**Kick-off memo: mecanum drive base for school competition robots**

School teams lose most of their first term building something that drives. We will sell them a four-wheel mecanum drive base as a kit, so that they can start on their own mechanisms. Plan on 500 kits a year.

What it has to do:

- Drive ahead, sideways and diagonally, and spin on the spot.
- Carry 10 kg of mechanisms, controller and battery.
- Reach 1.5 m/s on the flat with that load, and climb a 1 in 10 ramp, ahead or sideways, without overheating.
- Start inside the competition's 18 in (457 mm) cube. The base may be at most 120 mm high, since the team needs the rest.
- Leave a bay at the front, open from the floor up, at least 160 mm wide and 160 mm deep, for a pick-up mechanism.
- Clear the floor by 20 mm under the frame.
- Weigh no more than 5.2 kg.

What it meets: the teams' brackets have holes on a 1/2 in grid for 10-32 screws, and their wheels and gears fit 3/8 in hex shafts. Teams supply a 12 V battery and a controller with four motor outputs. Use is indoors on firm, flat floors, with dust, collisions and pupils.

Teams bolt the base together with hand tools. Anything that needs a press or adhesive we do before shipping. A wheel must come off without disturbing the rest.

Cost: aim for a works cost of about $400 a kit, motors included, with up to $60,000 of tooling spread over five years.

We have a general shop with lathes, mills, saws, a laser, a press brake and welding. Outside firms nearby do casting, forging, moulding, stamping, extrusion, powder metal, gear cutting, spring making, printing, plating and heat treatment.

## Design

The base will come out near 4.7 kg, so with its load it moves 14.7 kg, or 144 N. On four wheels that is 36 N each. For strength I put the whole weight on two wheels and double it for a bump, which gives 144 N on one wheel. On the ramp, gravity takes 14 N; with an assumed 5% rolling drag, another 7 N, the wheels must push 21 N for as long as the ramp lasts.

**Wheel and motor**

The height limit rules out a 5 in wheel (127 mm). I take 4 in, 101.6 mm. The gearmotor is a bought 12 V planetary unit, 37 mm across, with a 19.2:1 head and a 3/8 in hex shaft: 340 rpm free, 1.2 N m at stall. The rim then runs at 340/60 × π × 0.1016 = 1.8 m/s. A 3 in wheel would give 1.36 m/s and miss the target.

After the gears each wheel has about 1.1 N m peak and 0.35 N m lasting. The ramp needs 21 × 0.0508 / 4 = 0.27 N m. A 13.7:1 head would leave 0.25 N m lasting, too little; a 26.9:1 head would run free at only 1.3 m/s.

**Keeping the bay open**

The obvious layout puts each motor in line with its axle. The motor is 105 mm long behind its face. Set against the outer wall of a 2 in frame member, it would stand about 56 mm into the bay from each side and leave 92 mm of 203. So I lay the motors lengthwise inside the side members and turn the drive through 90° with a pair of equal mitre gears. Worm gears would turn the corner too, but lose too much of a small motor's torque.

The frame is an H: two side channels and a cross channel, 50.8 mm square outside, webs up and open below so that motors lift in from underneath. A 2.5 in channel would leave only 19 mm under it. The walls carry 5.1 mm holes on the teams' 12.7 mm grid and 17.5 mm holes every 38.1 mm for axles and leads. The wheelbase must be a multiple of 38.1. At 304.8 mm only 12.6 mm is left between the motor tails, too little to turn the leads out. At 381 mm the base is 482.6 mm long and fails the cube. That leaves 342.9 mm: 444.5 mm overall, with 50.7 mm between the tails.

The cross channel sits 19.05 mm behind the middle, which deepens the bay. At the rear, two 12.7 mm square tubes joined by two moulded tie plates hold the side channels together. The front has no such tie; a nylon spacer there keeps each channel's walls apart.

Channels are extruded 6061-T6 with 1.59 mm walls. Extrusion gives square inside corners, so a 47.4 mm block seats in the 47.6 mm opening. Steel of the same section would add about 1 kg to the 0.5 kg of channel and break the mass limit. One milled block, used six times, carries the four motors and both ends of the cross channel. A 3 mm laser-cut spacer sets each motor back from its block to put the gear at its right distance.

**Turning the corner**

The gears have 20 teeth of module 1.5, 8 mm of face, and a shoulder 19.05 mm from the point where the axes meet. At stall the tooth force is 1.2 / 0.0122 = 98 N at the mean radius, roughly 35 MPa at the tooth root. That suits hardened sintered steel, which bears about 150 MPa in fatigue. At 4,000 gears a year, all alike, a powder die costs less than cutting teeth, and this is where the cost aim decides most.

Pupils won't shim gears. I give the mesh 0.45 mm of backlash and 0.375 mm of tip clearance, at the price of lost motion. The driven gear's hub is bonded into a flanged 15 × 21 × 4 bearing, itself bonded into a milled carrier on the outer wall; a press fit would close the clearance of such thin rings. The driving gear is bonded to the motor shaft against a spacer.

The axle is 3/8 in hex bar, 101.6 mm long, with a round journal in an acetal bushing pressed into the inner wall. The wheel's middle overhangs the bearing by 36.1 mm, so bending is 144 × 36.1 = 5.2 N m; over a section modulus of 90 mm³ that is 58 MPa, where cold-drawn 11SMnPb30 yields at about 400. The plain 36 N gives 14 MPa at every turn, against a fatigue strength of about 100 even where the bores fret the bar. In normal running the bushing sees about 28 N, or 0.25 MPa on its journal. Should an inward knock shift the ball bearing, a flange on the spacer outside the wall stops the wheel after 0.25 mm, before the teeth wedge.

Left open, the gears would collect dust, and pupils' fingers could get in from below, at the channel's end and through a 17.5 mm hole in the web above. So the side channels' webs leave out the hole over each pair, and a bent cover of 1 mm aluminium closes the bottom and the end. Its two legs are equal, so one part turns over to fit all four corners. An ear on it sits under the head of the long screw at the channel's end. The legs stand 1 mm off the channel, to make room for the bends.

**Wheels that roll sideways**

Each wheel has twelve rollers at 45°, their axes 43 mm from the axle. Nine would be cheaper. But each would have to cover 20° either side of its middle, where its radius is 50.8 − 43/cos 20° = 5.0 mm, and the bearing alone takes 4.76. Twelve leave 6.25 mm at the ends.

Plain bores on the roller pins would save 96 bearings. With friction of 0.25 on a 2.35 mm radius, they would add at least 10 N of drag sideways; 14 + 7 + 10 N exceeds the 27.6 N that four motors can keep up. So each roller gets two small ball bearings on a brass tube.

Two stamped 2 mm steel plates with bent tabs hold the rollers, keyed to a moulded nylon hub. Plates come in two hands, so that the upper rollers form an X seen from above. At 24,000 rollers a year, moulding the TPU tread over a nylon core saves gluing each one.

**Leads, assembly and service**

Each motor has two 18 AWG leads and an encoder lead. They leave at the tail, pass through a snap bushing in the inner wall and the bore of the mount block, and end in keyed plugs inside the cross channel, with spare length looped there. None crosses a moving joint. The controller must hold each motor to 11 A, since a fuse at the battery protects only the battery's lead. At that current a stalled motor can burn a hand, so the controller must also cut and short any motor that it has driven for 1 s without the encoder turning. The brief promises only four motor outputs, so the buyer must say whether the teams' controllers can do both.

We bond the bearings and gears, press in the bushings and the rear tubes' plugs, stick the cable tie mounts into the cross channel, and build the motor units and the wheels. The team bolts the carriers and cross blocks to the side channels, adds the cross channel and rear ladder, lifts the motors in from below and slides them into mesh. The wall spacers and gear covers follow, held by the long screws at the channels' ends. The axles then go in from outboard and get their inner washers and screws, followed outside by spacer, wheel, spacer, washer and screw. One screw frees a wheel.

**Check against the brief**

- Motion in all directions: met by layout; smoothness as load passes between rollers is to be tested.
- Payload 10 kg: to be tested. The gears at stall and the axles in a bump stay under a quarter of what their steels bear, but the roller tabs and treads aren't worked out, nor are the whole wheel, its gears and the untied front of the frame for knocks.
- Speed: met ahead by calculation, since rolling drag takes 0.09 N m a wheel and leaves about 1.66 m/s for the 1.5 asked; the assumed drag must be measured. Sideways is to be tested. Missed at 45°, where only two wheels drive and 1.8 / √2 = 1.3 m/s is the most. To ask the buyer: must 1.5 m/s hold there too? It takes a stronger motor on a 13.7:1 head, no longer than this one, or the rear tails block the leads' holes; whether one is sold must be checked.
- Ramp: to be tested. It takes 0.27 of 0.35 N m ahead, but the motors' heat inside the channels and the rollers' drag sideways are unmeasured.
- Cube and height: met, 444.5 × 406.4 × 101.6 mm against 457 and 120 high.
- Bay: met. It is 203 mm between walls but 178 mm between the axle screws' heads, and 186 mm deep to the cross channel's screw heads, where 160 each way is asked.
- Floor clearance: met, 23.4 mm under the gear covers and 25.4 mm elsewhere, for the 20 needed.
- Mass: about 4.7 kg estimated without the relays, under 5.2; to be weighed with them.
- Grid, 10-32 screws, hex shafts and 12 V: met, by 5.1 mm holes every 12.7 mm for the 4.83 mm screws, 9.53 mm hex axles and 12 V motors.
- Wheel removal: met, by one screw; axle and gears stay in place.
- Hand tools: met, with a hex key and two spanners. No adhesive for the team: met. Plain carrier, motor block and axle screws would need thread lock, so we buy them with a dry locking patch, and we fit the two cable tie mounts before shipping. A patch wears out after a few removals, so eight spare screws for the wheels go in the box.
- Cost: not costed, neither the $400 a kit nor the $60,000 of tooling; both need quotes before release. The single gear, the single block, the sintering and the lack of shims all serve it.

The weak spots are mine. Backlash, two hex fits and the hub's keys add up to about 4.4° between motor and wheel with full-size hex bar, and 6.7° with bar 0.05 mm under. That is 4 to 6 mm at the tread, and the encoders don't see it. If driving trials show that teams can't steer closely enough, the hex fits must be tightened. The gear covers leave slits of up to about 4 mm, which keep fingers out, but fine dust still reaches the teeth; a wear test must show whether the covers need seals. A rare tight mesh must be eased by shifting the block in its screw holes. The roller tabs run only about 1 mm inside the tread circle, so soft mats are out. There is no brake beyond shorting the motors. Without power the base runs down the ramp, since gravity's 14 N beats 7 N of drag, so holding it there is missed. Each motor needs a relay that then shorts it and leaves only a creep. How the relay parts the controller from the short, what feeds its coil, since the kit has no supply, and where it sits have to be worked out.

The model that follows has no relays yet. It can't be released until they are added, the missing strength sums are done, the quotes are in, the open tests are passed and the buyer has answered.

design.py (build123d, millimetres) builds the pieces and their assembly, and ends with product, the parts list, where each made piece names the folder of its shop programs. Its other words: bodies: what moves as one, the first standing still; joins: how the copies of a body hold; joints: a tree, each at 0 in the pose drawn; couples: gears, screws, belts and cables; rolls: how it runs on the floor; cables: drawn only; order: each copy with the way it comes from, and how far; show: about six seconds of the product at work; along: threaded on before the wire is fixed; carries: the load of its use; yearly: how many are made in a year; spec: the ratings, loads, sizes and flows of such a product; drives: what moves each axis; tools: tool points with their payload; tolerances: datums, sizes and fits that matter, by piece. Part 1 of 2:

FILE: design.py
"""Mecanum channel chassis: an H of drilled channel, four hidden gearmotors, mitre gears and four 4 in mecanum wheels."""

from math import acos, asin, atan, cos, degrees, pi, radians, sin, tan

from build123d import *


INCH = 25.4
GRID = INCH / 2
BASE = (Align.CENTER, Align.CENTER, Align.MIN)
TOP = (Align.CENTER, Align.CENTER, Align.MAX)
LEAD_IN, EDGE_BREAK = 0.3, 0.2
DRAFT, SEAT_DRAFT = 1, 0.6

# Fasteners: 10-32 UNF socket head cap screws (ASME B18.3), thin lock nuts, No. 10 SAE washers
THREAD_D, THREAD_PITCH, TAP_DRILL = 0.19 * INCH, INCH / 32, 4.05
HEAD_D, HEAD_H, KEY_AF = 7.9, 4.8, 5 / 32 * INCH
NUT_AF, NUT_H, NUT_THREAD_H = 9.4, 4.5, 3
# Reduced-hex lock nuts MS21042-3 on the cross mounts: at any angle they clear the cross channel's web by 0.5
SMALL_NUT_AF, SMALL_NUT_H, SMALL_NUT_FLANGE_D, SMALL_NUT_FLANGE_T = INCH / 4, 4.7, 8.4, 0.8
WASHER_D, WASHER_BORE, WASHER_T = 12.7, 5.5, 1.2
SCREW_LENGTHS = {"1/4": INCH / 4, "1/2": INCH / 2, "3/4": 0.75 * INCH, "2-1/4": 2.25 * INCH, "2-1/2": 2.5 * INCH}
# Roller screws: ISO 4762 M3 x 45 with ISO 10511 lock nuts, tightened to 0.5 N m against the brass tubes
M3_D, M3_LENGTH, M3_HEAD_D, M3_HEAD_H, M3_KEY_AF = 3, 45, 5.5, 3, 2.5
M3_NUT_AF, M3_NUT_HEX_H, M3_NUT_H = 5.5, 2.4, 4

# Channels and brace tubes
CHANNEL, WALL = 2 * INCH, INCH / 16
INSIDE = CHANNEL - 2 * WALL
SIDE_LENGTH, CROSS_LENGTH = 15.5 * INCH, 8 * INCH
HOLE_D, LARGE_D, LARGE_PITCH = 5.1, 17.5, 3 * GRID
INNER_ROW, OUTER_ROW = GRID / 2, 1.5 * GRID
TUBE = INCH / 2

# Layout
WHEEL_R = 2 * INCH
SIDE_X = (CROSS_LENGTH + CHANNEL) / 2
INNER_X, OUTER_X = SIDE_X - CHANNEL / 2, SIDE_X + CHANNEL / 2
AXLE_Y = SIDE_LENGTH / 2 - 2 * GRID
END_Y = SIDE_LENGTH / 2 - GRID / 2
CROSS_Y = LARGE_PITCH / 2
TIE_X = 5 * GRID
MOTOR_BLOCK_FROM_AXLE = 2.5 * GRID

# Tie plate, tube plug, wall spacer
TIE_T, TIE_CORNER_R, TIE_RIM, TIE_BOSS_D, TIE_WEB, TIE_POCKET_R = INCH / 4, 5, 1.8, 9.6, 2.4, 0.7
PLUG, PLUG_HOLES = 9.3, 4
PLUG_LENGTH = PLUG_HOLES * GRID
PLUG_POCKET, PLUG_WEB, PLUG_TAP_DEPTH = (4.4, 5.4), 2.4, 14.5
PLUG_RIB_SPAN, PLUG_RIB_W, PLUG_RIB_L = 9.6, 1, 2 * GRID  # crush ribs keep it where it is pushed, flush with the tube
WALL_SPACER_D, WALL_SPACER_BORE, WALL_SPACER_MOUTH = 3 / 8 * INCH, 4.95, 0.6

# Mount block
BLOCK, BLOCK_T, BLOCK_CORNER_R = 47.4, INCH / 2, 1.5
BLOCK_FLOOR = 3 / 8 * INCH
BLOCK_BORE, BLOCK_RECESS_D, BLOCK_RECESS_DEPTH = 22.05, 1.25 * INCH, 2  # the bore centres the gearmotor's pilot
POST_SIDE, POST_KNEE = 13.8, 20
BLOCK_TAP_DEPTH = 13

# Mitre gear: straight teeth, lengths measured from the cone's apex
MODULE, TEETH, PRESSURE_ANGLE, PITCH_CONE, FACE_WIDTH = 1.5, 20, 20, 45, 8
BACKLASH, ROOT_TAPER, TIP_CLEARANCE = 0.45, 0.05, MODULE / 4  # there are no shims, so backlash and clearance take up the mountings' scatter
GEAR_BACK, GEAR_MOUNTING, GEAR_END = 17, 0.75 * INCH, INCH
GEAR_FRONT, GEAR_SHOULDER_D, GEAR_HUB_D = 10.6, 16.8, 14.98
GEAR_RECESS_D, GEAR_RECESS_DEPTH, GEAR_EDGE = 13.5, 0.8, 0.4
HEEL_TRIM = 0.03  # in place of a back cone, the heels are a straight land, 0.7 to 3 high, that the die forms
CONE_LENGTH = MODULE * TEETH / 2 / sin(radians(PITCH_CONE))

# Flanged ball bearing F6702ZZ and its carrier. A press would close the thin rings' clearance, so both are bonded with
# oil-tolerant retaining compound in 0.02 of play; each bond of 190 mm2 bears a sideways knock of 950 N at 5 MPa.
BEARING_BORE, BEARING_D, BEARING_W, BEARING_FLANGE_D, BEARING_FLANGE_T = 15, 21, 4, 23, 0.8
BEARING_INNER_D, BEARING_OUTER_BORE = 16.8, 19.4
CARRIER_L, CARRIER_W, CARRIER_T = 1.875 * INCH, 0.875 * INCH, INCH / 4
CARRIER_BOSS_D, CARRIER_CORNER_R, CARRIER_BLEND_R = 1.125 * INCH, 4, 6
CARRIER_BORE, CARRIER_RECESS_D = 21.02, INCH
CARRIER_SEAT = INSIDE / 2 - GEAR_MOUNTING - BEARING_FLANGE_T

# Gear cover: its legs stand off the channel by the bends' inner radius, so that the bends clear the channel's edges
COVER_T, COVER_BEND_R, COVER_EAR_W, COVER_EAR_L, COVER_CORNER_R = 1, 1, 10.7, 12, 2

# Axle: cold-drawn 3/8 in hex bar (ASTM A108, +0/-0.05) with rounded corners; the broached bores of gears and hubs turn 1 to 2 degrees on it
HEX_AF, HEX_ROUND_D, HEX_TIP = 3 / 8 * INCH, 10.7, 0.9
HEX_BORE_AF, HEX_MOUTH_D, HEX_MOUTH_DEPTH = 9.57, 11.3, 0.7
AXLE_LENGTH, AXLE_TAP_DEPTH, AXLE_DRILL_DEPTH = 4 * INCH, 14, 17
AXLE_JOURNAL_D, AXLE_JOURNAL_L, AXLE_EDGE = 9.42, 14, 0.5  # the round end that runs in the bushing
SPACER_D, SPACER_BORE, SHORT_SPACER, LONG_SPACER = INCH / 2, 10.9, INCH / 4, INCH / 2
STOP_D, STOP_T, STOP_GAP = 20, 1, 0.25  # the long spacer's flange
BUSHING_BORE, BUSHING_FLANGE_D, BUSHING_LENGTH, BUSHING_FLANGE_T = 3 / 8 * INCH, 22.2, INCH / 2, 5.7  # leaves the axle 0.65 of end play
BUSHING_NOSE_D, BUSHING_SEAT_D, BUSHING_SEAT_L, BUSHING_RAMP = 17.3, 17.56, 2, 1  # pressed into the wall

# Wheel
ROLLERS, ROLLER_ANGLE, ROLLER_CIRCLE_R = 12, 45, 43
WHEEL_W, PLATE_T, PLATE_BEND_R = 1.5 * INCH, 2, 2
PLATE_BORE, KEYS, NOTCH_W, NOTCH_R = 51.5, 6, 3.2, 27.8
TAB_SPAN, TAB_END_R, TAB_HOLE_D = 35.4, 4.6, 3.2  # the span leaves each roller 0.4 of end play
TAB_INNER, TAB_OUTER, ARM_BACK_ANGLE, ARM_CORNER_R = 36.2, 46.2, 46, 8
SLOT_R, BEND_RELIEF = 1.5, 1.4
WHEEL_X = OUTER_X + LONG_SPACER + WHEEL_W / 2
HUB_D, HUB_WALL, HUB_BOSS_D, HUB_BORE_LENGTH = 51.2, 2.4, 16, INCH
HUB_RIB_T, HUB_SHOULDER_R, HUB_KEY_W, HUB_KEY_R = 2, 31, 2.95, 27
HUB_GUSSET_R, HUB_SPOKE_DROP, HUB_BOLT_CIRCLE_R = 18, 2, GRID
ROLLER_LENGTH, ROLLER_R, ROLLER_END_R = 34.2, WHEEL_R - ROLLER_CIRCLE_R, 6.25
TREAD_LIP, TREAD_LIP_BORE, TREAD_EDGE_R = 0.8, 9.9, 0.4
CORE_LENGTH = ROLLER_LENGTH - 2 * TREAD_LIP
CORE_END_D, CORE_BORE, CORE_SEAT_D = 11.1, 8, 9.6
CRUSH_RIBS, CRUSH_RIB_W, CRUSH_RIB_BORE = 8, 1, 9.44
ROLLER_TUBE_D, ROLLER_TUBE_BORE = 4.7, 3.2  # drawn tube; the inner rings stand still under the load, so they slip on
# Ball bearing R166 with extended inner ring
R166_BORE, R166_D, R166_W, R166_EXTENSION = 3 / 16 * INCH, 3 / 8 * INCH, INCH / 8, 0.4
R166_INNER_D, R166_OUTER_BORE, R166_BALL_D = 6.2, 8, 1.6

# Gearmotor: lengths behind its face
GEAR_RATIO = 19.2
MOTOR_SPACER_T, MOTOR_SPACER_SIDE, MOTOR_SPACER_BORE = 3, 47.2, 22.4
MOTOR_FACE = MOTOR_BLOCK_FROM_AXLE + BLOCK_T / 2 + MOTOR_SPACER_T
FLANGE_W, FLANGE_H, FLANGE_T, FLANGE_CORNER_R = 22, 46.5, 8, 4
PILOT_D, PILOT_H, SHAFT_LENGTH, JOURNAL_D = 22, INCH / 4, INCH, INCH / 2
GEARHEAD_D, GEARHEAD_L, RING_GEAR_BORE = 36, 25, 28
MOTOR_D, MOTOR_L, CAP_L, CAP_WALL = 37, 57, 15, 1.5
ROTOR_D, ROTOR_L, ROTOR_SHAFT_D, AIR_GAP, END_BELL_T = 23, 32, INCH / 8, 0.4, 3
COMMUTATOR_D, SUN_D, SUN_L, CLIP_D, CLIP_T = 9, 8, 9, 16, 1
RUNNING_PLAY, END_PLAY = 0.06, 0.1
CAN_FRONT = FLANGE_T + GEARHEAD_L
CAN_BACK = CAN_FRONT + MOTOR_L
MOTOR_TAIL = CAN_BACK + CAP_L
BOARD_D, BOARD_T, BOARD_STANDOFF, MAGNET_D, MAGNET_T = 33, 1.6, 2, 14, 3
BOARD_BACK = CAN_BACK + BOARD_STANDOFF + BOARD_T
TERMINAL, TERMINAL_SPACING, HALL_SENSOR = (3, 1), 24, (1.5, 4, 4)

# Leads and plugs
WIRE_D, ENCODER_LEAD_D, LEAD_BEND_R = 2, 2.6, 9
LEAD_X, RED_Y, BLACK_Y, ENCODER_Y = 11, 1.2, 3.4, -5.9
BUNDLE_ROWS, BUNDLE_PITCH = (0.2, 2.3, -2.3), 2.8  # red, black and encoder lead; one column for each of a side's two motors
POWER_PLUG, POWER_PITCH, POWER_KEY = (10.2, 5.2, 13.7), 5, 1.5  # XT30
ENCODER_PLUG, ENCODER_PITCH = (9.8, 4.5, 7), 2  # JST PH
LOOP_X, LOOP_R, LOOP_DROP = 11, 8.2, 7  # the spare length lies in a loop inside the cross channel
PLUG_X, PLUG_Y, PLUG_SPACING = 66, BUNDLE_PITCH / 2 + 2 * LOOP_R, 8
GROMMET_D, GROMMET_BORE, GROMMET_HEAD_D, GROMMET_HEAD_T, GROMMET_LENGTH = 17.4, 14.3, 19.8, 1.6, 8.7
GROMMET_BARB, GROMMET_FINGER, GROMMET_FINGER_T, GROMMET_SLOT, GROMMET_NOSE = 0.55, 4, 0.9, 0.8, 1
MOUNT_SIDE, MOUNT_T, MOUNT_SADDLE, MOUNT_H = 19, 1.5, 7, 4
STRAP_W, STRAP_T, STRAP_LOOP = 2.5, 1, (5.5, 7.3)
MOUNT_X, MOUNT_DROP = 1.5 * LARGE_PITCH, MOUNT_H + STRAP_LOOP[1] / 2
BUNDLE_Z = WHEEL_R + INSIDE / 2 - MOUNT_DROP


def grid_holes(length):
    """Small holes of one face, as (along, across): two full rows, and a pair between each two large holes."""
    count = round(length / GRID)
    along = [(k - (count - 1) / 2) * GRID for k in range(count)]
    return [(a, s * OUTER_ROW) for a in along for s in (-1, 1)] + [(a, s * INNER_ROW) for a in along[::3] for s in (-1, 1)]


def large_holes(length):
    count = round((length - GRID) / LARGE_PITCH)
    return [((k - (count - 1) / 2) * LARGE_PITCH, 0) for k in range(count)]


def hexagon(across_flats):
    with BuildSketch() as section:
        RegularPolygon(across_flats / 2, 6, major_radius=False)
    return section.sketch


def hex_mouths(low, high):
    """The countersinks that lead a shaft into both ends of a hex bore."""
    with BuildPart() as mouths:
        with Locations(Plane.XY.offset(low), Plane.XY.offset(high).reverse()):
            Cone(HEX_MOUTH_D / 2, HEX_MOUTH_D / 2 - HEX_MOUTH_DEPTH, HEX_MOUTH_DEPTH, align=BASE)
    return mouths.part


def channel(length, web_holes=slice(None)):
    # Along X, web up, its middle at the origin; the edge break on its holes and ends is not drawn
    with BuildPart() as part:
        with BuildSketch(Plane.YZ):
            Rectangle(CHANNEL, CHANNEL)
            with Locations((0, -WALL)):
                Rectangle(INSIDE, CHANNEL, mode=Mode.SUBTRACT)
        extrude(amount=length / 2, both=True)
        for face, large in ((Plane.XY, large_holes(length)[web_holes]), (Plane.XZ, large_holes(length))):
            with BuildSketch(face):
                with Locations(*grid_holes(length)):
                    Circle(HOLE_D / 2)
                with Locations(*large):
                    Circle(LARGE_D / 2)
            extrude(amount=CHANNEL, both=True, mode=Mode.SUBTRACT)
    return part.part


def make_side_channel():
    return channel(SIDE_LENGTH, slice(1, -1))  # no large hole in the web over the gears


def make_cross_channel():
    return channel(CROSS_LENGTH)


def make_brace_tube():
    with BuildPart() as tube:
        with BuildSketch(Plane.YZ):
            Rectangle(TUBE, TUBE)
            Rectangle(TUBE - 2 * WALL, TUBE - 2 * WALL, mode=Mode.SUBTRACT)
        extrude(amount=CROSS_LENGTH / 2, both=True)
        for face in (Plane.XY, Plane.XZ):
            with BuildSketch(face):
                with GridLocations(GRID, 0, round(CROSS_LENGTH / GRID), 1):
                    Circle(HOLE_D / 2)
            extrude(amount=TUBE, both=True, mode=Mode.SUBTRACT)
    return tube.part


PLUG_STATIONS = [(k + 0.5) * GRID for k in range(PLUG_HOLES)]


def make_tube_plug(hole_d=THREAD_D):
    """Its outer end at the origin. The end hole takes the brace screw, the last two cross holes the tie plate's screws."""
    with BuildPart() as plug:
        with BuildSketch():
            Rectangle(PLUG_LENGTH, PLUG, align=(Align.MIN, Align.CENTER))
            chamfer(vertices().group_by(Axis.X)[-1], 0.8)
        extrude(amount=PLUG / 2, both=True, taper=SEAT_DRAFT)
        with BuildSketch():
            Polygon((0, -PLUG_RIB_SPAN / 2), (PLUG_RIB_L, -PLUG_RIB_SPAN / 2), (PLUG_RIB_L + 4, 0.5 - PLUG / 2),
                    (PLUG_RIB_L + 4, PLUG / 2 - 0.5), (PLUG_RIB_L, PLUG_RIB_SPAN / 2), (0, PLUG_RIB_SPAN / 2), align=None)
        extrude(amount=PLUG_RIB_W / 2, both=True)
        for face in (Plane.XY, Plane.XY.reverse()):
            with BuildSketch(face.offset(PLUG_WEB / 2)):  # coring
                with Locations(*[(x + GRID / 2, 0) for x in PLUG_STATIONS[1:-1]]):
                    RectangleRounded(*PLUG_POCKET, 1)
            extrude(amount=PLUG, taper=-DRAFT, mode=Mode.SUBTRACT)
        with Locations(*[(x, 0) for x in PLUG_STATIONS[:2]]):
            Cylinder(TAP_DRILL / 2, TUBE, mode=Mode.SUBTRACT)
        with Locations(*[(x, 0) for x in PLUG_STATIONS[2:]]):
            Cylinder(hole_d / 2, TUBE, mode=Mode.SUBTRACT)
        with Locations(Plane.YZ):
            Cylinder(TAP_DRILL / 2, PLUG_STATIONS[1], align=BASE, mode=Mode.SUBTRACT)
            Cylinder(hole_d / 2, PLUG_TAP_DEPTH, align=BASE, mode=Mode.SUBTRACT)
    return plug.part


def make_tie_plate():
    """Two by four holes in bosses, with a rim and a web in the middle."""
    with BuildPart() as plate:
        with BuildSketch():
            RectangleRounded(2 * GRID, 4 * GRID, TIE_CORNER_R)
        extrude(amount=TIE_T / 2, both=True, taper=DRAFT)
        with BuildSketch(mode=Mode.PRIVATE) as pockets:
            Rectangle(2 * GRID - 2 * TIE_RIM, 3 * GRID)
            Rectangle(GRID, 4 * GRID - 2 * TIE_RIM)
            with GridLocations(GRID, GRID, 2, 4):
                Circle(TIE_BOSS_D / 2, mode=Mode.SUBTRACT)
            fillet(vertices(), TIE_POCKET_R)
        for face in (Plane.XY, Plane.XY.reverse()):
            with BuildSketch(face.offset(TIE_WEB / 2)):
                add(pockets.sketch)
            extrude(amount=TIE_T, mode=Mode.SUBTRACT)
        fillet([e for e in plate.edges() if abs(abs(e.center().Z) - TIE_WEB / 2) < 0.01], TIE_WEB / 4)
        with GridLocations(GRID, GRID, 2, 4):
            Hole(HOLE_D / 2)
    return plate.part


def sleeve(outside, bore, length, edge=0, mouth=0):
    with BuildPart() as part:
        Cylinder(outside / 2, length, align=BASE)
        Hole(bore / 2)
        for size, diameter in ((edge, outside), (mouth, bore)):
            if size:
                chamfer([e for e in part.edges().filter_by(GeomType.CIRCLE) if abs(e.radius - diameter / 2) < 0.01], size)
    return part.part


def make_wall_spacer():
    return sleeve(WALL_SPACER_D, WALL_SPACER_BORE, INSIDE, LEAD_IN, WALL_SPACER_MOUTH)


def make_short_spacer():
    return sleeve(SPACER_D, SPACER_BORE, SHORT_SPACER, mouth=LEAD_IN)


def make_long_spacer():
    """Its end bears on the gear's hub. The flange runs clear of the wall, and is the wheel's last stop inward: it lands before the teeth can wedge."""
    with BuildPart() as spacer:
        add(sleeve(SPACER_D, SPACER_BORE, LONG_SPACER, mouth=LEAD_IN))
        add(ring(STOP_D, SPACER_D, STOP_GAP, STOP_GAP + STOP_T))
    return spacer.part


def make_roller_tube():
    # The screw's own point leads it in: a chamfer in the bore would leave too little face to clamp on
    return sleeve(ROLLER_TUBE_D, ROLLER_TUBE_BORE, TAB_SPAN, LEAD_IN)


FACE_SCREWS = [(a * INNER_ROW, b * OUTER_ROW) for a in (-1, 1) for b in (-1, 1)]
CARRIER_SCREWS = [(y, x) for x, y in FACE_SCREWS]


def make_mount_block():
    """Flat face on z = 0, four corner posts above; two tapped holes in each of the edges at +X and -X."""
    with BuildPart() as block:
        with BuildSketch():
            RectangleRounded(BLOCK, BLOCK, BLOCK_CORNER_R)
        extrude(amount=BLOCK_T)
        chamfer(block.edges().filter_by(Plane.XY), LEAD_IN)
        with BuildSketch(Plane.XY.offset(BLOCK_FLOOR)):
            Rectangle(CHANNEL, 2 * POST_SIDE)
            Rectangle(2 * POST_SIDE, CHANNEL)
            RegularPolygon(POST_SIDE + POST_KNEE, 4)
        extrude(amount=BLOCK_T, mode=Mode.SUBTRACT)
        with Locations((0, 0, BLOCK_FLOOR)):
            CounterBoreHole(BLOCK_BORE / 2, BLOCK_RECESS_D / 2, BLOCK_RECESS_DEPTH)
        Cone(BLOCK_BORE / 2 + LEAD_IN, BLOCK_BORE / 2, LEAD_IN, align=BASE, mode=Mode.SUBTRACT)
        with Locations(*FACE_SCREWS, *CARRIER_SCREWS):
            Hole(HOLE_D / 2)
        for side in (-1, 1):
            with Locations(*[Plane((side * BLOCK / 2, y, BLOCK_T / 2), z_dir=(side, 0, 0)) for y in (-OUTER_ROW, OUTER_ROW)]):
                Cylinder(THREAD_D / 2, BLOCK_TAP_DEPTH, align=TOP, mode=Mode.SUBTRACT)
                Cylinder(TAP_DRILL / 2, BLOCK / 2 - INNER_ROW, align=TOP, mode=Mode.SUBTRACT)  # runs out into a face hole
    return block.part


def carrier_outline():
    with BuildSketch() as outline:
        RectangleRounded(CARRIER_L, CARRIER_W, CARRIER_CORNER_R)
        Circle(CARRIER_BOSS_D / 2)
        fillet([v for v in vertices() if abs(v.X) < CARRIER_BOSS_D / 2 and abs(abs(v.Y) - CARRIER_W / 2) < 0.01], CARRIER_BLEND_R)
    return outline.sketch


def make_bearing_carrier():
    """The face that lies on the channel's wall is z = 0."""
    with BuildPart() as carrier:
        extrude(carrier_outline(), amount=CARRIER_T)
        with Locations((0, 0, CARRIER_T)):
            CounterBoreHole(CARRIER_BORE / 2, CARRIER_RECESS_D / 2, CARRIER_T - CARRIER_SEAT)
        with Locations((0, 0, CARRIER_SEAT - LEAD_IN)):
            Cone(CARRIER_BORE / 2, CARRIER_BORE / 2 + LEAD_IN, LEAD_IN, align=BASE, mode=Mode.SUBTRACT)
        with Locations(*CARRIER_SCREWS):
            Hole(THREAD_D / 2)
    return carrier.part


def cover_angle(a, b):
    """The cover's sheet in section, its legs ending at a and b; the middle of the bend is the origin."""
    outside = COVER_BEND_R + COVER_T
    with BuildSketch() as angle:
        for r, mode in ((outside, Mode.ADD), (COVER_BEND_R, Mode.SUBTRACT)):
            with Locations((-r, -r)):
                Rectangle(a + outside, b + outside, align=Align.MIN, mode=mode)
        for r in (outside, COVER_BEND_R):
            fillet([v for v in vertices() if abs(v.X + r) < 0.01 and abs(v.Y + r) < 0.01], r)
    return angle.sketch


def make_gear_cover():
    """The channel's lower outer corner is the origin and its outer wall z = 0. Equal legs let the cover turn over to fit every corner."""
    with BuildPart() as cover:
        with BuildSketch(Plane.XY.offset(-COVER_BEND_R)):
            add(cover_angle(CHANNEL, CHANNEL))
        extrude(amount=COVER_BEND_R - CHANNEL)
        with BuildSketch(Plane((GRID / 2 + COVER_EAR_W / 2, 0, -COVER_BEND_R), x_dir=(0, 1, 0), z_dir=(-1, 0, 0))):  # ear
            add(cover_angle(COVER_EAR_L, 2 * COVER_T))
        extrude(amount=COVER_EAR_W)
        fillet([e for e in cover.edges() if abs(e.length - COVER_T) < 0.01 and max(e.center().X, e.center().Y) > COVER_EAR_L - 0.1], COVER_CORNER_R)
        with Locations((GRID / 2, GRID / 2)):
            Hole(HOLE_D / 2)
    return cover.part


def flange_outline():
    with BuildSketch() as outline:
        RectangleRounded(FLANGE_W, FLANGE_H, FLANGE_CORNER_R)
        Circle(MOTOR_D / 2)
        fillet([v for v in vertices() if abs(v.Y) < MOTOR_D / 2 and abs(abs(v.X) - FLANGE_W / 2) < 0.01], FLANGE_CORNER_R)
    return outline.sketch


def make_motor_spacer():
    # Sets the gearmotor back from its block
    with BuildPart() as spacer:
        with BuildSketch():
            RectangleRounded(MOTOR_SPACER_SIDE, MOTOR_SPACER_SIDE, FLANGE_CORNER_R)
            Circle(MOTOR_SPACER_BORE / 2, mode=Mode.SUBTRACT)
            with Locations(*FACE_SCREWS):
                Circle(HOLE_D / 2, mode=Mode.SUBTRACT)
        extrude(amount=MOTOR_SPACER_T)
    return spacer.part


def on_cone(length, height):
    """Radius and z of the gear at a length along the pitch cone and a height above it, the height as at the heel."""
    cone, size = radians(PITCH_CONE), length / CONE_LENGTH
    return size * (CONE_LENGTH * sin(cone) + height * cos(cone)), GEAR_MOUNTING - size * (CONE_LENGTH * cos(cone) - height * sin(cone))


# Angles from the gear's axis, in radians
PITCH_POLAR = radians(PITCH_CONE)
BASE_POLAR = asin(sin(PITCH_POLAR) * cos(radians(PRESSURE_ANGLE)))
ROOT_POLAR, TIP_POLAR = PITCH_POLAR - atan((MODULE + TIP_CLEARANCE) / CONE_LENGTH), PITCH_POLAR + atan(MODULE / CONE_LENGTH)
FLANK_POLARS = (BASE_POLAR + (PITCH_POLAR - BASE_POLAR) / 4, PITCH_POLAR + (TIP_POLAR - PITCH_POLAR) / 8, TIP_POLAR)
HEEL_R = on_cone(CONE_LENGTH, MODULE)[0]


def involute(polar):
    return acos(cos(polar) / cos(BASE_POLAR)) / sin(BASE_POLAR) - acos(tan(BASE_POLAR) / tan(polar)) if polar > BASE_POLAR else 0


def flank_ray(polar, side, wider=0):
    """From the apex along one side of a tooth gap."""
    turn = side * (pi / TEETH / 2 + (BACKLASH / 2 + 2 * wider) / MODULE / TEETH + involute(polar) - involute(PITCH_POLAR))
    return Vector(sin(polar) * cos(turn), sin(polar) * sin(turn), -cos(polar))


def tooth_gap():
    """The room between two teeth. Each flank is the cone through three rays of the spherical involute, on a nearly radial root that clears the mate's tips."""
    apex, pitch_line = Vector(0, 0, GEAR_MOUNTING), Vector(sin(PITCH_POLAR), 0, -cos(PITCH_POLAR))

    def rough(side):
        return [flank_ray(polar, side, MODULE / 3) for polar in (BASE_POLAR, TIP_POLAR + 0.02)]

    def root(side):
        bottom = flank_ray(ROOT_POLAR, side, -ROOT_TAPER)
        return [bottom, bottom + (flank_ray(FLANK_POLARS[0], side) - bottom) * 1.5]

    def sections(rays):
        return [Face(Wire.make_polygon([apex + r * (length / r.dot(pitch_line)) for r in rays(1) + rays(-1)[::-1]]))
                for length in (CONE_LENGTH - FACE_WIDTH - 1, CONE_LENGTH + 1)]

    with BuildPart() as gap:
        loft(sections(rough), ruled=True)
        for side in (-1, 1):
            a, b, c = (flank_ray(polar, side) for polar in FLANK_POLARS)
            axis = (b - a).cross(c - b).normalized()
            axis *= 1 if axis.dot(a) > 0 else -1
            with Locations(Plane(apex + axis * MODULE * TEETH, z_dir=-axis)):
                Cone(MODULE * TEETH * tan(acos(axis.dot(a))), 0, MODULE * TEETH, align=BASE, mode=Mode.SUBTRACT)
        loft(sections(root), ruled=True)
    return gap.part


def gear_outline():
    """The heels of the teeth, seen along the axis."""
    def heel(polar, side, wider=0):
        point = flank_ray(polar, side, wider + HEEL_TRIM) * (CONE_LENGTH / cos(polar - PITCH_POLAR))
        return Vector(point.X - HEEL_TRIM, point.Y)

    with BuildSketch() as notch:
        with BuildLine():
            flank = [heel(polar, 1) for polar in (*FLANK_POLARS[:2], TIP_POLAR + 0.01)]
            root = heel(ROOT_POLAR, 1, -ROOT_TAPER)
            Polyline(heel(ROOT_POLAR, -1, -ROOT_TAPER), root, flank[0])
            ThreePointArc(*flank)
            Polyline(flank[2], (HEEL_R + 1, 0), (flank[2].X, -flank[2].Y))
            ThreePointArc(*[(p.X, -p.Y) for p in flank])
            Line((flank[0].X, -flank[0].Y), (root.X, -root.Y))
        make_face()
    with BuildSketch() as outline:
        Circle(HEEL_R)
        with PolarLocations(0, TEETH):
            add(notch.sketch, mode=Mode.SUBTRACT)
    return outline.sketch


def on_tips(length):
    """The face cone runs parallel to the mate's root cone, so that the toe has the heel's clearance."""
    return on_cone(length, MODULE + TIP_CLEARANCE * (1 - CONE_LENGTH / length))


def gear_blank_profile(hub_d):
    """(radius, z) from the axis at the hub's end round to the axis in the front recess; the heel is left full, for the outline to trim."""
    end, back, front = GEAR_MOUNTING - GEAR_END, GEAR_MOUNTING - GEAR_BACK, GEAR_MOUNTING - GEAR_FRONT
    hub, shoulder, recess, floor = hub_d / 2, GEAR_SHOULDER_D / 2, GEAR_RECESS_D / 2, front - GEAR_RECESS_DEPTH
    toe_r, toe_z = on_tips(CONE_LENGTH - FACE_WIDTH)
    heel_r, heel_z = on_tips(CONE_LENGTH + GEAR_EDGE)
    return [(0, end), (hub - GEAR_EDGE, end), (hub, end + GEAR_EDGE), (hub, 0), (shoulder, 0), (shoulder, back - GEAR_EDGE), (shoulder + GEAR_EDGE, back),
            (heel_r, back), (heel_r, heel_z), (toe_r, toe_z), (toe_r - (toe_z - front), front), (recess, front), (recess - GEAR_RECESS_DEPTH / 5, floor), (0, floor)]


def make_mitre_gear(hub_d=GEAR_HUB_D, bore=HEX_BORE_AF):
    """The shoulder that bears on the bearing is z = 0; a tooth gap lies on +X."""
    gap = tooth_gap()
    with BuildPart() as gear:
        with BuildSketch(Plane.XZ):
            with BuildLine():
                Polyline(gear_blank_profile(hub_d), close=True)
            make_face()
        revolve(axis=Axis.Z)
        with PolarLocations(0, TEETH):
            add(gap, mode=Mode.SUBTRACT)
        extrude(gear_outline(), amount=GEAR_END, both=True, mode=Mode.INTERSECT)
        extrude(hexagon(bore), amount=GEAR_END, both=True, mode=Mode.SUBTRACT)
        add(hex_mouths(GEAR_MOUNTING - GEAR_END, GEAR_MOUNTING - GEAR_FRONT - GEAR_RECESS_DEPTH), mode=Mode.SUBTRACT)
    return gear.part


AXLE_SHOULDER = AXLE_JOURNAL_L + (HEX_ROUND_D - AXLE_JOURNAL_D) / 2


def make_hex_axle():
    """The journal's end is z = 0; the chamfer at the wheel's end reaches below the flats."""
    journal, corners = AXLE_JOURNAL_D / 2, HEX_ROUND_D / 2
    with BuildPart() as axle:
        with BuildSketch(Plane.XZ):
            with BuildLine():
                Polyline((0, 0), (journal - AXLE_EDGE, 0), (journal, AXLE_EDGE), (journal, AXLE_JOURNAL_L), (corners, AXLE_SHOULDER),
                         (corners, AXLE_LENGTH - HEX_TIP), (corners - HEX_TIP, AXLE_LENGTH), (0, AXLE_LENGTH), close=True)
            make_face()
        revolve(axis=Axis.Z)
        extrude(hexagon(HEX_AF), amount=AXLE_LENGTH, mode=Mode.INTERSECT)
        with Locations(Plane.XY.reverse(), Plane.XY.offset(AXLE_LENGTH)):
            Cylinder(THREAD_D / 2, AXLE_TAP_DEPTH, align=TOP, mode=Mode.SUBTRACT)
            Cylinder(TAP_DRILL / 2, AXLE_DRILL_DEPTH, align=TOP, mode=Mode.SUBTRACT)
    return axle.part


def make_axle_bushing():
    """The flange stands on z = 0 and takes the wheel's outward thrust from the axle's washer."""
    top, end = BUSHING_FLANGE_T, BUSHING_FLANGE_T - BUSHING_LENGTH
    bore, nose, seat, flange = BUSHING_BORE / 2, BUSHING_NOSE_D / 2, BUSHING_SEAT_D / 2, BUSHING_FLANGE_D / 2
    with BuildPart() as bushing:
        with BuildSketch(Plane.XZ):
            with BuildLine():
                Polyline((bore, end), (nose, end), (nose, -BUSHING_SEAT_L - BUSHING_RAMP), (seat, -BUSHING_SEAT_L), (seat, 0),
                         (flange, 0), (flange, top), (bore, top), close=True)
            make_face()
            ends = vertices().group_by(Axis.Y)
            chamfer(ends[0] + ends[-1], LEAD_IN)
        revolve(axis=Axis.Z)
    return bushing.part


# The tab's bend, worked out in the plate's section: y runs round the wheel, z = 0 is the plate's inner face.
PLATE_Z = WHEEL_W / 2 - PLATE_T
BEND = radians(ROLLER_ANGLE)
TAB_HOLE_Y, TAB_HOLE_DROP = TAB_SPAN / 2 * sin(BEND), PLATE_Z - TAB_SPAN / 2 * cos(BEND)
BEND_START = TAB_HOLE_Y - TAB_HOLE_DROP / tan(BEND) - PLATE_BEND_R * tan(BEND / 2)
BEND_TO_HOLE = TAB_HOLE_DROP / sin(BEND) - PLATE_BEND_R * tan(BEND / 2)
BEND_K = 0.38
BEND_ALLOWANCE = BEND * (PLATE_BEND_R + BEND_K * PLATE_T)
BEND_END = BEND_START + BEND_ALLOWANCE
FLAT_HOLE = Vector(ROLLER_CIRCLE_R, BEND_END + BEND_TO_HOLE)


def arm_rim():
    """From the tab's inner edge round the slot's root, and out along the back of the next arm to that arm's tab."""
    pitch = 360 / ROLLERS
    root = Vector(TAB_INNER - SLOT_R, BEND_START - BEND_RELIEF)
    along = Vector(1, 0).rotate(Axis.Z, ARM_BACK_ANGLE + pitch)
    back = root + along.rotate(Axis.Z, 90) * SLOT_R
    radial, end = Vector(1, 0).rotate(Axis.Z, pitch), Vector(TAB_OUTER, BEND_START).rotate(Axis.Z, pitch)
    corner = back + along * ((end - back).dot(radial) / along.dot(radial))
    with BuildLine() as rim:
        Line((TAB_INNER, BEND_START), (TAB_INNER, root.Y))
        ThreePointArc((TAB_INNER, root.Y), root - Vector(0, SLOT_R), back)
        FilletPolyline(back, corner, end, radius=ARM_CORNER_R)
    return rim.edges()


def tab_rim(start):
    """The tab beyond its bend, lying flat from y = start."""
    hole, feet = Vector(ROLLER_CIRCLE_R, start + BEND_TO_HOLE), (Vector(TAB_OUTER, start), Vector(TAB_INNER, start))
    touch = [hole + (foot - hole).normalized().rotate(Axis.Z, way * degrees(acos(TAB_END_R / (foot - hole).length))) * TAB_END_R for foot, way in zip(feet, (1, -1))]
    with BuildLine() as rim:
        Line(feet[0], touch[0])
        ThreePointArc(touch[0], hole + Vector(0, TAB_END_R), touch[1])
        Line(touch[1], feet[1])
    return rim.edges()


def plate_window():
    """The bore, with notches for the hub's keys."""
    with BuildSketch() as window:
        Circle(PLATE_BORE / 2)
        with PolarLocations(0, KEYS // 2):
            RectangleRounded(2 * NOTCH_R, NOTCH_W, 1)
    return window.sketch


def make_right_wheel_plate():
    """A ring with twelve arms; the tab of each is bent down by 45 degrees."""
    bend_axis = Axis((0, BEND_START, -PLATE_BEND_R), (-1, 0, 0))
    across = Edge.make_line((TAB_INNER, BEND_START), (TAB_OUTER, BEND_START))
    with BuildPart() as leg:
        with BuildSketch():
            make_face([across, *tab_rim(BEND_START)])
            with Locations((ROLLER_CIRCLE_R, BEND_START + BEND_TO_HOLE)):
                Circle(TAB_HOLE_D / 2, mode=Mode.SUBTRACT)
        extrude(amount=PLATE_T, dir=(0, 0, 1))
    with BuildPart() as tab:
        with BuildSketch(Plane.XZ.offset(-BEND_START)), Locations((TAB_INNER, 0)):
            Rectangle(TAB_OUTER - TAB_INNER, PLATE_T, align=Align.MIN)
        revolve(axis=bend_axis, revolution_arc=ROLLER_ANGLE)
        add(leg.part.rotate(bend_axis, ROLLER_ANGLE))
    arm = [across, *arm_rim()]
    with BuildPart() as plate:
        with BuildSketch():
            make_face([edge.rotate(Axis.Z, k * 360 / ROLLERS) for k in range(ROLLERS) for edge in arm])
        extrude(amount=PLATE_T, dir=(0, 0, 1))
        extrude(plate_window(), amount=PLATE_T, mode=Mode.SUBTRACT)
        with PolarLocations(0, ROLLERS):
            add(tab.part)
    return plate.part


def make_left_wheel_plate():
    right = make_right_wheel_plate()
    with BuildPart() as plate:
        mirror(right, about=Plane.XZ)
    return plate.part


def make_wheel_hub(bore=None):
    """A drum on a web, its middle on z = 0. The hex boss is flush inboard (-Z) and sunk outboard, to take the axle's screw.
    Its bore is straight from end to end, so that the wheel stands square."""
    half, boss_top = WHEEL_W / 2, HUB_BORE_LENGTH - WHEEL_W / 2
    lean = tan(radians(DRAFT))
    drum_r, inside_r = HUB_D / 2, HUB_D / 2 - HUB_WALL
    with BuildPart() as hub:
        with BuildSketch(Plane.XZ):
            with BuildLine():
                for side, boss in ((-1, half), (1, boss_top)):
                    Polyline([(r, side * z) for r, z in (
                        (0, 0), (0, boss), (HUB_BOSS_D / 2 - boss * lean, boss), (HUB_BOSS_D / 2, HUB_WALL / 2), (inside_r - half * lean, HUB_WALL / 2),
                        (inside_r, half), (drum_r - 0.4, half), (drum_r, half - 0.4), (drum_r + half * lean, 0))])
            make_face()
            fillet([v for v in vertices() if abs(abs(v.Y) - HUB_WALL / 2) < 0.01], HUB_WALL / 3)
        revolve(axis=Axis.Z)
        for face, spoke_h in ((Plane.XY.reverse(), half - HUB_SPOKE_DROP), (Plane.XY, boss_top - HUB_SPOKE_DROP)):
            with BuildSketch(face):  # shoulders for the plates
                with PolarLocations((drum_r - 1 + HUB_SHOULDER_R) / 2, KEYS):
                    Rectangle(HUB_SHOULDER_R - drum_r + 1, HUB_KEY_W + 2 * PLATE_Z * lean)
            extrude(amount=PLATE_Z, taper=DRAFT)
            with BuildSketch(face.offset(PLATE_Z)):  # keys
                with PolarLocations((drum_r - 1 + HUB_KEY_R) / 2, KEYS):
                    Rectangle(HUB_KEY_R - drum_r + 1, HUB_KEY_W)
            extrude(amount=PLATE_T, taper=5)
            with BuildSketch(face):  # spokes
                with PolarLocations((HUB_BOSS_D / 2 + inside_r) / 2, KEYS):
                    Rectangle(inside_r - HUB_BOSS_D / 2 + 2, HUB_RIB_T)
            extrude(amount=spoke_h, taper=DRAFT)
            with BuildSketch(face):  # gussets
                with PolarLocations((HUB_GUSSET_R + inside_r + 1) / 2, KEYS, 180 / KEYS):
                    Rectangle(inside_r + 1 - HUB_GUSSET_R, HUB_RIB_T)
            extrude(amount=half - HUB_SPOKE_DROP, taper=DRAFT)
        with PolarLocations(HUB_BOLT_CIRCLE_R, KEYS, 180 / KEYS):
            Hole(HOLE_D / 2)
        add(hex_mouths(-half, boss_top), mode=Mode.SUBTRACT)
        add(bore or extrude(hexagon(HEX_BORE_AF), amount=half, both=True, mode=Mode.PRIVATE), mode=Mode.SUBTRACT)
    return hub.part


CORE_MIDDLE_R = CORE_END_D / 2 + CORE_LENGTH / 2 * tan(radians(DRAFT))


def make_roller_core():
    # In each end a bearing sits on crush ribs, shut in between its shoulder and the plate's tab
    half, shoulder = CORE_LENGTH / 2, ROLLER_LENGTH / 2 - R166_W
    with BuildPart() as core:
        with BuildSketch(Plane.XZ):
            with BuildLine():
                Polyline((CORE_MIDDLE_R, 0), (CORE_END_D / 2, half), (CORE_SEAT_D / 2 + 0.05, half), (CRUSH_RIB_BORE / 2, half - LEAD_IN), (CRUSH_RIB_BORE / 2, shoulder),
                         (CORE_BORE / 2, shoulder), (CORE_BORE / 2 - shoulder * tan(radians(DRAFT)), 0))
                mirror(about=Plane.XZ)
            make_face()
        revolve(axis=Axis.Z)
        for face in (Plane.XY, Plane.XY.reverse()):
            with BuildSketch(face.offset(shoulder)):
                Circle(CORE_SEAT_D / 2)
                with PolarLocations(CORE_SEAT_D / 2, CRUSH_RIBS):
                    Rectangle(CRUSH_RIB_W, CRUSH_RIB_W, mode=Mode.SUBTRACT)
            extrude(amount=R166_W, mode=Mode.SUBTRACT)
    return core.part


def make_roller_tread():
    """The barrel follows the wheel's circle. A lip wraps each end of the core, so that no bond line meets the floor and the tread can't be scrubbed off."""
    half, core, lip = ROLLER_LENGTH / 2, CORE_LENGTH / 2, TREAD_LIP_BORE / 2
    with BuildPart() as tread:
        with BuildSketch(Plane.XZ):
            with BuildLine():
                ThreePointArc((ROLLER_END_R, -half), (ROLLER_R, 0), (ROLLER_END_R, half))
                for side in (-1, 1):
                    Polyline((ROLLER_END_R, side * half), (lip + LEAD_IN, side * half), (lip, side * core), (CORE_END_D / 2, side * core), (CORE_MIDDLE_R, 0))
            make_face()
            fillet([v for v in vertices() if abs(v.X - ROLLER_END_R) < 0.01], TREAD_EDGE_R)
        revolve(axis=Axis.Z)
    return tread.part


# ---- Bought parts ----

def ring(outside, bore, low, high):
    with BuildPart() as part:
        with BuildSketch(Plane.XY.offset(low)):
            Circle(outside / 2)
            Circle(bore / 2, mode=Mode.SUBTRACT)
        extrude(amount=high - low)
    return part.part


def cap_screw(d, length, head_d, head_h, key_af):
    with BuildPart() as screw:
        Cylinder(head_d / 2, head_h, align=BASE)
        Cylinder(d / 2, length, align=TOP)
        ends = screw.edges().filter_by(GeomType.CIRCLE).group_by(Axis.Z)
        chamfer(ends[0] + ends[-1], d / 10)
        with BuildSketch(Plane.XY.offset(head_h)):
            add(hexagon(key_af))
        extrude(amount=-0.55 * head_h, mode=Mode.SUBTRACT)
    return screw.part


def lock_nut(d, across_flats, hex_h, height):
    with BuildPart() as nut:
        Cylinder(across_flats / 2 / cos(pi / 6), hex_h, align=BASE)
        chamfer(nut.edges().filter_by(GeomType.CIRCLE), across_flats / 16)
        extrude(hexagon(across_flats), amount=hex_h, mode=Mode.INTERSECT)
        Cylinder(0.47 * across_flats, height, align=BASE)
        fillet(nut.edges().sort_by(Axis.Z)[-1], d / 8)
        Hole(d / 2)
    return nut.part


def make_screw(size):
    return cap_screw(THREAD_D, SCREW_LENGTHS[size], HEAD_D, HEAD_H, KEY_AF)


def make_lock_nut():
    return lock_nut(THREAD_D, NUT_AF, NUT_THREAD_H, NUT_H)


def make_cross_mount_nut():
    with BuildPart() as nut:
        Cylinder(SMALL_NUT_FLANGE_D / 2, SMALL_NUT_FLANGE_T, align=BASE)
        extrude(hexagon(SMALL_NUT_AF), amount=SMALL_NUT_H)
        Hole(THREAD_D / 2)
    return nut.part


def make_roller_screw():
    return cap_screw(M3_D, M3_LENGTH, M3_HEAD_D, M3_HEAD_H, M3_KEY_AF)


def make_roller_nut():
    return lock_nut(M3_D, M3_NUT_AF, M3_NUT_HEX_H, M3_NUT_H)


def make_axle_washer():
    return ring(WASHER_D, WASHER_BORE, 0, WASHER_T)


def make_gear_bearing_inner_ring():
    return ring(BEARING_INNER_D, BEARING_BORE, -BEARING_W, 0)


def make_gear_bearing_outer_ring():
    """With its flange and shields; the flanged face is z = 0."""
    with BuildPart() as outer:
        add(ring(BEARING_D, BEARING_OUTER_BORE, -BEARING_W, 0))
        add(ring(BEARING_FLANGE_D, BEARING_OUTER_BORE, -BEARING_FLANGE_T, 0))
        add(ring(BEARING_OUTER_BORE, BEARING_INNER_D + 0.1, 0.3 - BEARING_W, -0.3))
    return outer.part


def make_roller_bearing_inner_ring():
    with BuildPart() as inner:
        add(ring(R166_INNER_D, R166_BORE, -R166_W / 2 - R166_EXTENSION, R166_W / 2 + R166_EXTENSION))
        add(ring(R166_INNER_D, R166_INNER_D - 0.8, -R166_BALL_D / 2 - 0.01, R166_BALL_D / 2 + 0.01), mode=Mode.SUBTRACT)
    return inner.part


def make_roller_bearing_outer_ring():
    # With its shields; the row of balls is a rib that runs in the inner ring's groove
    with BuildPart() as outer:
        add(ring(R166_D, R166_OUTER_BORE, -R166_W / 2, R166_W / 2))
        add(ring(R166_OUTER_BORE, R166_INNER_D + 0.1, 0.2 - R166_W / 2, R166_W / 2 - 0.2))
        add(ring(R166_OUTER_BORE, R166_INNER_D - 0.75, -R166_BALL_D / 2, R166_BALL_D / 2))
    return outer.part


# The gearmotor's parts share one origin: its face is z = 0 and its shaft points to +Z.

def make_gearhead_flange():
    with BuildPart() as flange:
        extrude(flange_outline(), amount=-FLANGE_T)
        Cylinder(PILOT_D / 2, PILOT_H, align=BASE)
        chamfer(flange.edges().sort_by(Axis.Z)[-1], 0.5)
        Hole((JOURNAL_D + RUNNING_PLAY) / 2)
        with Locations(*FACE_SCREWS):
            Hole(THREAD_D / 2)
    return flange.part


def make_gearhead_ring():
    return ring(GEARHEAD_D, RING_GEAR_BORE, -CAN_FRONT, -FLANGE_T)


def make_output_shaft():
    # With its retaining clip; the two planet stages are one drum
    shoulder = MOTOR_FACE - GEAR_END - SHORT_SPACER
    with BuildPart() as shaft:
        with Locations((0, 0, shoulder)):
            Cylinder(HEX_ROUND_D / 2, PILOT_H + SHAFT_LENGTH - shoulder, align=BASE)
        chamfer(shaft.edges().sort_by(Axis.Z)[-1], HEX_TIP)
        extrude(hexagon(HEX_AF), amount=MOTOR_FACE, mode=Mode.INTERSECT)
        with Locations((0, 0, shoulder)):
            Cylinder(JOURNAL_D / 2, shoulder + FLANGE_T + END_PLAY, align=TOP)
        add(ring(CLIP_D, JOURNAL_D, PILOT_H + END_PLAY, PILOT_H + END_PLAY + CLIP_T))
        with Locations((0, 0, -FLANGE_T - END_PLAY)):
            Cylinder(RING_GEAR_BORE / 2 - AIR_GAP, GEARHEAD_L - 2, align=TOP)
        with Locations((0, 0, -CAN_FRONT)):
            Cylinder((SUN_D + AIR_GAP) / 2, SUN_L + 1, align=BASE, mode=Mode.SUBTRACT)
    return shaft.part


def make_motor_can():
    """With its field magnets and end bells."""
    with BuildPart() as can:
        with Locations((0, 0, -CAN_FRONT)):
            Cylinder(MOTOR_D / 2, MOTOR_L, align=TOP)
        fillet(can.edges().filter_by(GeomType.CIRCLE), 1)
        with Locations((0, 0, -CAN_FRONT - END_BELL_T)):
            Cylinder(ROTOR_D / 2 + AIR_GAP, MOTOR_L - 2 * END_BELL_T, align=TOP, mode=Mode.SUBTRACT)
        Hole((ROTOR_SHAFT_D + RUNNING_PLAY) / 2, depth=MOTOR_TAIL)
    return can.part


def make_motor_rotor():
    """Shaft, sun pinion, commutator, armature and the encoder's magnet disc."""
    nose, inside, magnet = CAN_FRONT - SUN_L, CAN_FRONT + END_BELL_T + END_PLAY, BOARD_BACK + 2 * AIR_GAP
    with BuildPart() as rotor:
        for d, start, end in ((ROTOR_SHAFT_D, nose, magnet), (SUN_D, nose, CAN_FRONT - 2), (COMMUTATOR_D, inside, CAN_BACK - END_BELL_T - END_PLAY),
                              (ROTOR_D, inside + 5, inside + 5 + ROTOR_L), (MAGNET_D, magnet, magnet + MAGNET_T)):
            with Locations((0, 0, -start)):
                Cylinder(d / 2, end - start, align=TOP)
    return rotor.part


def make_encoder_board():
    """On the motor's two terminals, with two Hall sensors in quadrature beside the magnet."""
    with BuildPart() as board:
        add(ring(BOARD_D, ROTOR_SHAFT_D + 2, -BOARD_BACK, BOARD_T - BOARD_BACK))
        with Locations((0, 0, -CAN_BACK)), GridLocations(0, TERMINAL_SPACING, 1, 2):
            Box(*TERMINAL, BOARD_STANDOFF, align=TOP)
        with Locations((0, 0, -BOARD_BACK)), PolarLocations(MAGNET_D / 2 + HALL_SENSOR[0], 2, 45, 180):
            Box(*HALL_SENSOR, align=TOP)
    return board.part


LEAD_EXITS = [((LEAD_X, RED_Y), WIRE_D), ((LEAD_X, BLACK_Y), WIRE_D), ((LEAD_X, ENCODER_Y), ENCODER_LEAD_D)]


def make_encoder_cap():
    with BuildPart() as cap:
        with Locations((0, 0, -CAN_BACK)):
            Cylinder(MOTOR_D / 2, CAP_L, align=TOP)
            fillet(cap.edges().sort_by(Axis.Z)[0], 1.5)
            Cylinder(MOTOR_D / 2 - CAP_WALL, CAP_L - CAP_WALL, align=TOP, mode=Mode.SUBTRACT)
        for at, d in LEAD_EXITS:
            with Locations(at):
                Hole(d / 2 + 0.1, depth=MOTOR_TAIL + 1)
    return cap.part


def make_power_plug():
    """The leads enter at z = 0; two cut corners key it."""
    width, depth, length = POWER_PLUG
    with BuildPart() as plug:
        with BuildSketch():
            Rectangle(width, depth)
            chamfer(vertices().group_by(Axis.X)[0], POWER_KEY)
        extrude(amount=length)
        with Locations((0, 0, length)), GridLocations(POWER_PITCH, 0, 2, 1):
            Hole(POWER_PITCH / 4, depth=length / 2)
    return plug.part


def make_encoder_plug():
    """The lead enters at z = 0; a rib keys and latches it."""
    width, depth, length = ENCODER_PLUG
    with BuildPart() as plug:
        Box(width, depth, length, align=BASE)
        with Locations((0, depth / 2, length / 4)):
            Box(width / 2, 2, 0.75 * length, align=BASE)
        with Locations((0, 0, length)), GridLocations(ENCODER_PITCH, 0, 4, 1):
            Box(ENCODER_PITCH / 3, ENCODER_PITCH / 3, length / 2, align=TOP, mode=Mode.SUBTRACT)
    return plug.part


def make_cable_grommet():
    """Its head lies on z = 0; two fingers hang from its nose, and spring out behind the wall."""
    root, catch, outside, barb = GROMMET_LENGTH - GROMMET_NOSE, WALL + 0.2, GROMMET_D / 2 - 0.25, LARGE_D / 2 + GROMMET_BARB
    with BuildPart() as grommet:
        add(ring(GROMMET_HEAD_D, GROMMET_BORE, -GROMMET_HEAD_T, 0))
        add(ring(GROMMET_D, GROMMET_BORE, 0, GROMMET_LENGTH))
        fillet(grommet.edges().filter_by(GeomType.CIRCLE).group_by(SortBy.RADIUS)[0].sort_by(Axis.Z)[0], 0.8)
        Box(GROMMET_HEAD_D, GROMMET_FINGER + 2 * GROMMET_SLOT, root, align=BASE, mode=Mode.SUBTRACT)
        with BuildSketch(Plane.XZ):
            with BuildLine():
                Polyline((barb - GROMMET_FINGER_T, catch), (barb, catch), (outside, root), (outside - GROMMET_FINGER_T, root), close=True)
            make_face()
            mirror(about=Plane.YZ)
        extrude(amount=GROMMET_FINGER / 2, both=True)
    return grommet.part


def make_cable_tie_mount():
    # Its adhesive face is z = 0 and the leads run along X; the tie is one piece with it
    with BuildPart() as mount:
        Box(MOUNT_SIDE, MOUNT_SIDE, MOUNT_T, align=TOP)
        Box(MOUNT_SADDLE, MOUNT_SADDLE, MOUNT_H, align=TOP)
        with BuildSketch(Plane.YZ), Locations((0, -MOUNT_DROP)):
            RectangleRounded(*(size + 2 * STRAP_T for size in STRAP_LOOP), ENCODER_LEAD_D / 2 + STRAP_T)
            RectangleRounded(*STRAP_LOOP, ENCODER_LEAD_D / 2, mode=Mode.SUBTRACT)
        extrude(amount=STRAP_W / 2, both=True)
    return mount.part

# ---- Places ----

# Corner: (side in x, end in y, degrees that its wheel is turned about X). The robot's own left is +X.
CORNERS = {"front left": (1, -1, -1), "front right": (-1, -1, -2), "rear left": (1, 1, -6), "rear right": (-1, 1, -3)}
SIDES = (1, -1)
ROWS = (WHEEL_R + OUTER_ROW, WHEEL_R - OUTER_ROW)
FLIP = Rot(180, 0, 0)


def at(origin, z_dir, x_dir=(0, 0, 1)):
    return Plane(origin, x_dir, z_dir).location


def up(z):
    return Pos(0, 0, z)


def hand(corner):
    """+1 for right-handed rollers; seen from above, the four wheels form an X."""
    side, end, _ = CORNERS[corner]
    return -side * end


def cover_at(corner):
    """At the lower outer corner of the channel's end; z points outboard."""
    side, end, _ = CORNERS[corner]
    return at((side * OUTER_X, end * SIDE_LENGTH / 2, WHEEL_R - CHANNEL / 2), (side, 0, 0), (0, -end, 0) if hand(corner) > 0 else (0, 0, 1))


def axle_at(corner, x):
    """On the axle at x from the middle of the chassis, turned with it; z points outboard."""
    side, end, turn = CORNERS[corner]
    return Pos(side * x, end * AXLE_Y, WHEEL_R) * Rot(turn, 0, 0) * at((0, 0, 0), (side, 0, 0))


def wall_at(corner, x):
    """On the axle's line, fast to the frame; z points inboard."""
    side, end, _ = CORNERS[corner]
    return at((side * x, end * AXLE_Y, WHEEL_R), (-side, 0, 0), (0, 1, 0))


def motor_at(corner, back):
    """On the motor's axis, that far from the axle; z points to the axle."""
    side, end, _ = CORNERS[corner]
    return at((side * SIDE_X, end * (AXLE_Y - back), WHEEL_R), (0, end, 0), (1, 0, 0))


def tail_at(corner):
    """The gearmotor's face, rolled so that its leads leave on the outboard side."""
    return motor_at(corner, MOTOR_FACE) * Rot(0, 0, 0 if CORNERS[corner][0] > 0 else 180)


def shaft_at(corner, back):
    """On the motor's axis, turned with the output shaft, whose gear stands half a tooth from the axle's."""
    side, _, turn = CORNERS[corner]
    return motor_at(corner, back) * Rot(0, 0, side * turn + 180 / TEETH)


def roller_at(corner, k):
    """The middle of a roller; z points to its outboard end."""
    return axle_at(corner, WHEEL_X) * Rot(0, 0, k * 360 / ROLLERS) * Pos(ROLLER_CIRCLE_R, 0, 0) * Rot(-hand(corner) * ROLLER_ANGLE, 0, 0)


def cross_block_at(side):
    return at((side * INNER_X, CROSS_Y, WHEEL_R), (-side, 0, 0), (0, 1, 0))


def plug_at(corner, slot):
    """Inside the cross channel, where the corner's leads end while they are stowed: slot 0 for power, 1 for the encoder."""
    side, end, _ = CORNERS[corner]
    return at((side * PLUG_X, CROSS_Y + end * PLUG_Y, BUNDLE_Z - LOOP_DROP), (side, 0, 0), (0, end, 0)) * Pos(0, (slot - 0.5) * PLUG_SPACING)


ROLLER_PLACES = [roller_at(corner, k) for corner in CORNERS for k in range(ROLLERS)]
BEARING_Z = (ROLLER_LENGTH - R166_W) / 2
HUB_END_X = OUTER_X + LONG_SPACER + HUB_BORE_LENGTH
AXLE_END_X = HUB_END_X + SHORT_SPACER
AXLE_START_X = AXLE_END_X - AXLE_LENGTH
TIE_Y = END_Y - (TUBE + TIE_T) / 2

if __name__ == "__main__":
    side_channel, cross_channel, brace_tube, tube_plug, tie_plate = make_side_channel(), make_cross_channel(), make_brace_tube(), make_tube_plug(), make_tie_plate()
    block, carrier, wall_spacer, motor_spacer, gear = make_mount_block(), make_bearing_carrier(), make_wall_spacer(), make_motor_spacer(), make_mitre_gear()
    axle, bushing, short_spacer, long_spacer, washer = make_hex_axle(), make_axle_bushing(), make_short_spacer(), make_long_spacer(), make_axle_washer()
    right_plate, left_plate, hub = make_right_wheel_plate(), make_left_wheel_plate(), make_wheel_hub()
    core, tread, roller_tube, roller_screw, roller_nut = make_roller_core(), make_roller_tread(), make_roller_tube(), make_roller_screw(), make_roller_nut()
    gear_inner, gear_outer = make_gear_bearing_inner_ring(), make_gear_bearing_outer_ring()
    roller_inner, roller_outer = make_roller_bearing_inner_ring(), make_roller_bearing_outer_ring()
    flange, gearhead, shaft, can, rotor = make_gearhead_flange(), make_gearhead_ring(), make_output_shaft(), make_motor_can(), make_motor_rotor()
    board, cap, power_plug, encoder_plug = make_encoder_board(), make_encoder_cap(), make_power_plug(), make_encoder_plug()
    grommet, tie_mount, cover = make_cable_grommet(), make_cable_tie_mount(), make_gear_cover()
    screw, nut, small_nut = {size: make_screw(size) for size in SCREW_LENGTHS}, make_lock_nut(), make_cross_mount_nut()
    assembly = Compound(children=[
        *[Pos(s * SIDE_X, 0, WHEEL_R) * Rot(0, 0, 90) * side_channel for s in SIDES],  # Side channel
        Pos(0, CROSS_Y, WHEEL_R) * cross_channel,  # Cross channel-1
        *[cross_block_at(s) * block for s in SIDES],  # Mount block
        *[cross_block_at(s) * Pos(x, y, -WALL) * FLIP * screw["3/4"] for s in SIDES for x, y in FACE_SCREWS],  # Cross mount screw
        *[cross_block_at(s) * Pos(x, y, BLOCK_FLOOR) * small_nut for s in SIDES for x, y in FACE_SCREWS],  # Cross mount nut
        *[at((s * (INNER_X - BLOCK_T / 2), CROSS_Y + e * CHANNEL / 2, z), (0, e, 0)) * screw["1/2"] for s in SIDES for e in (-1, 1) for z in ROWS],  # Cross channel screw
        *[Pos(0, END_Y, z) * brace_tube for z in ROWS],  # Brace tube
        *[at((s * INNER_X, END_Y, z), (0, -1, 0), (-s, 0, 0)) * tube_plug for s in SIDES for z in ROWS],  # Tube plug
        *[at((s * TIE_X, TIE_Y, WHEEL_R), (0, -1, 0), (1, 0, 0)) * tie_plate for s in SIDES],  # Tie plate
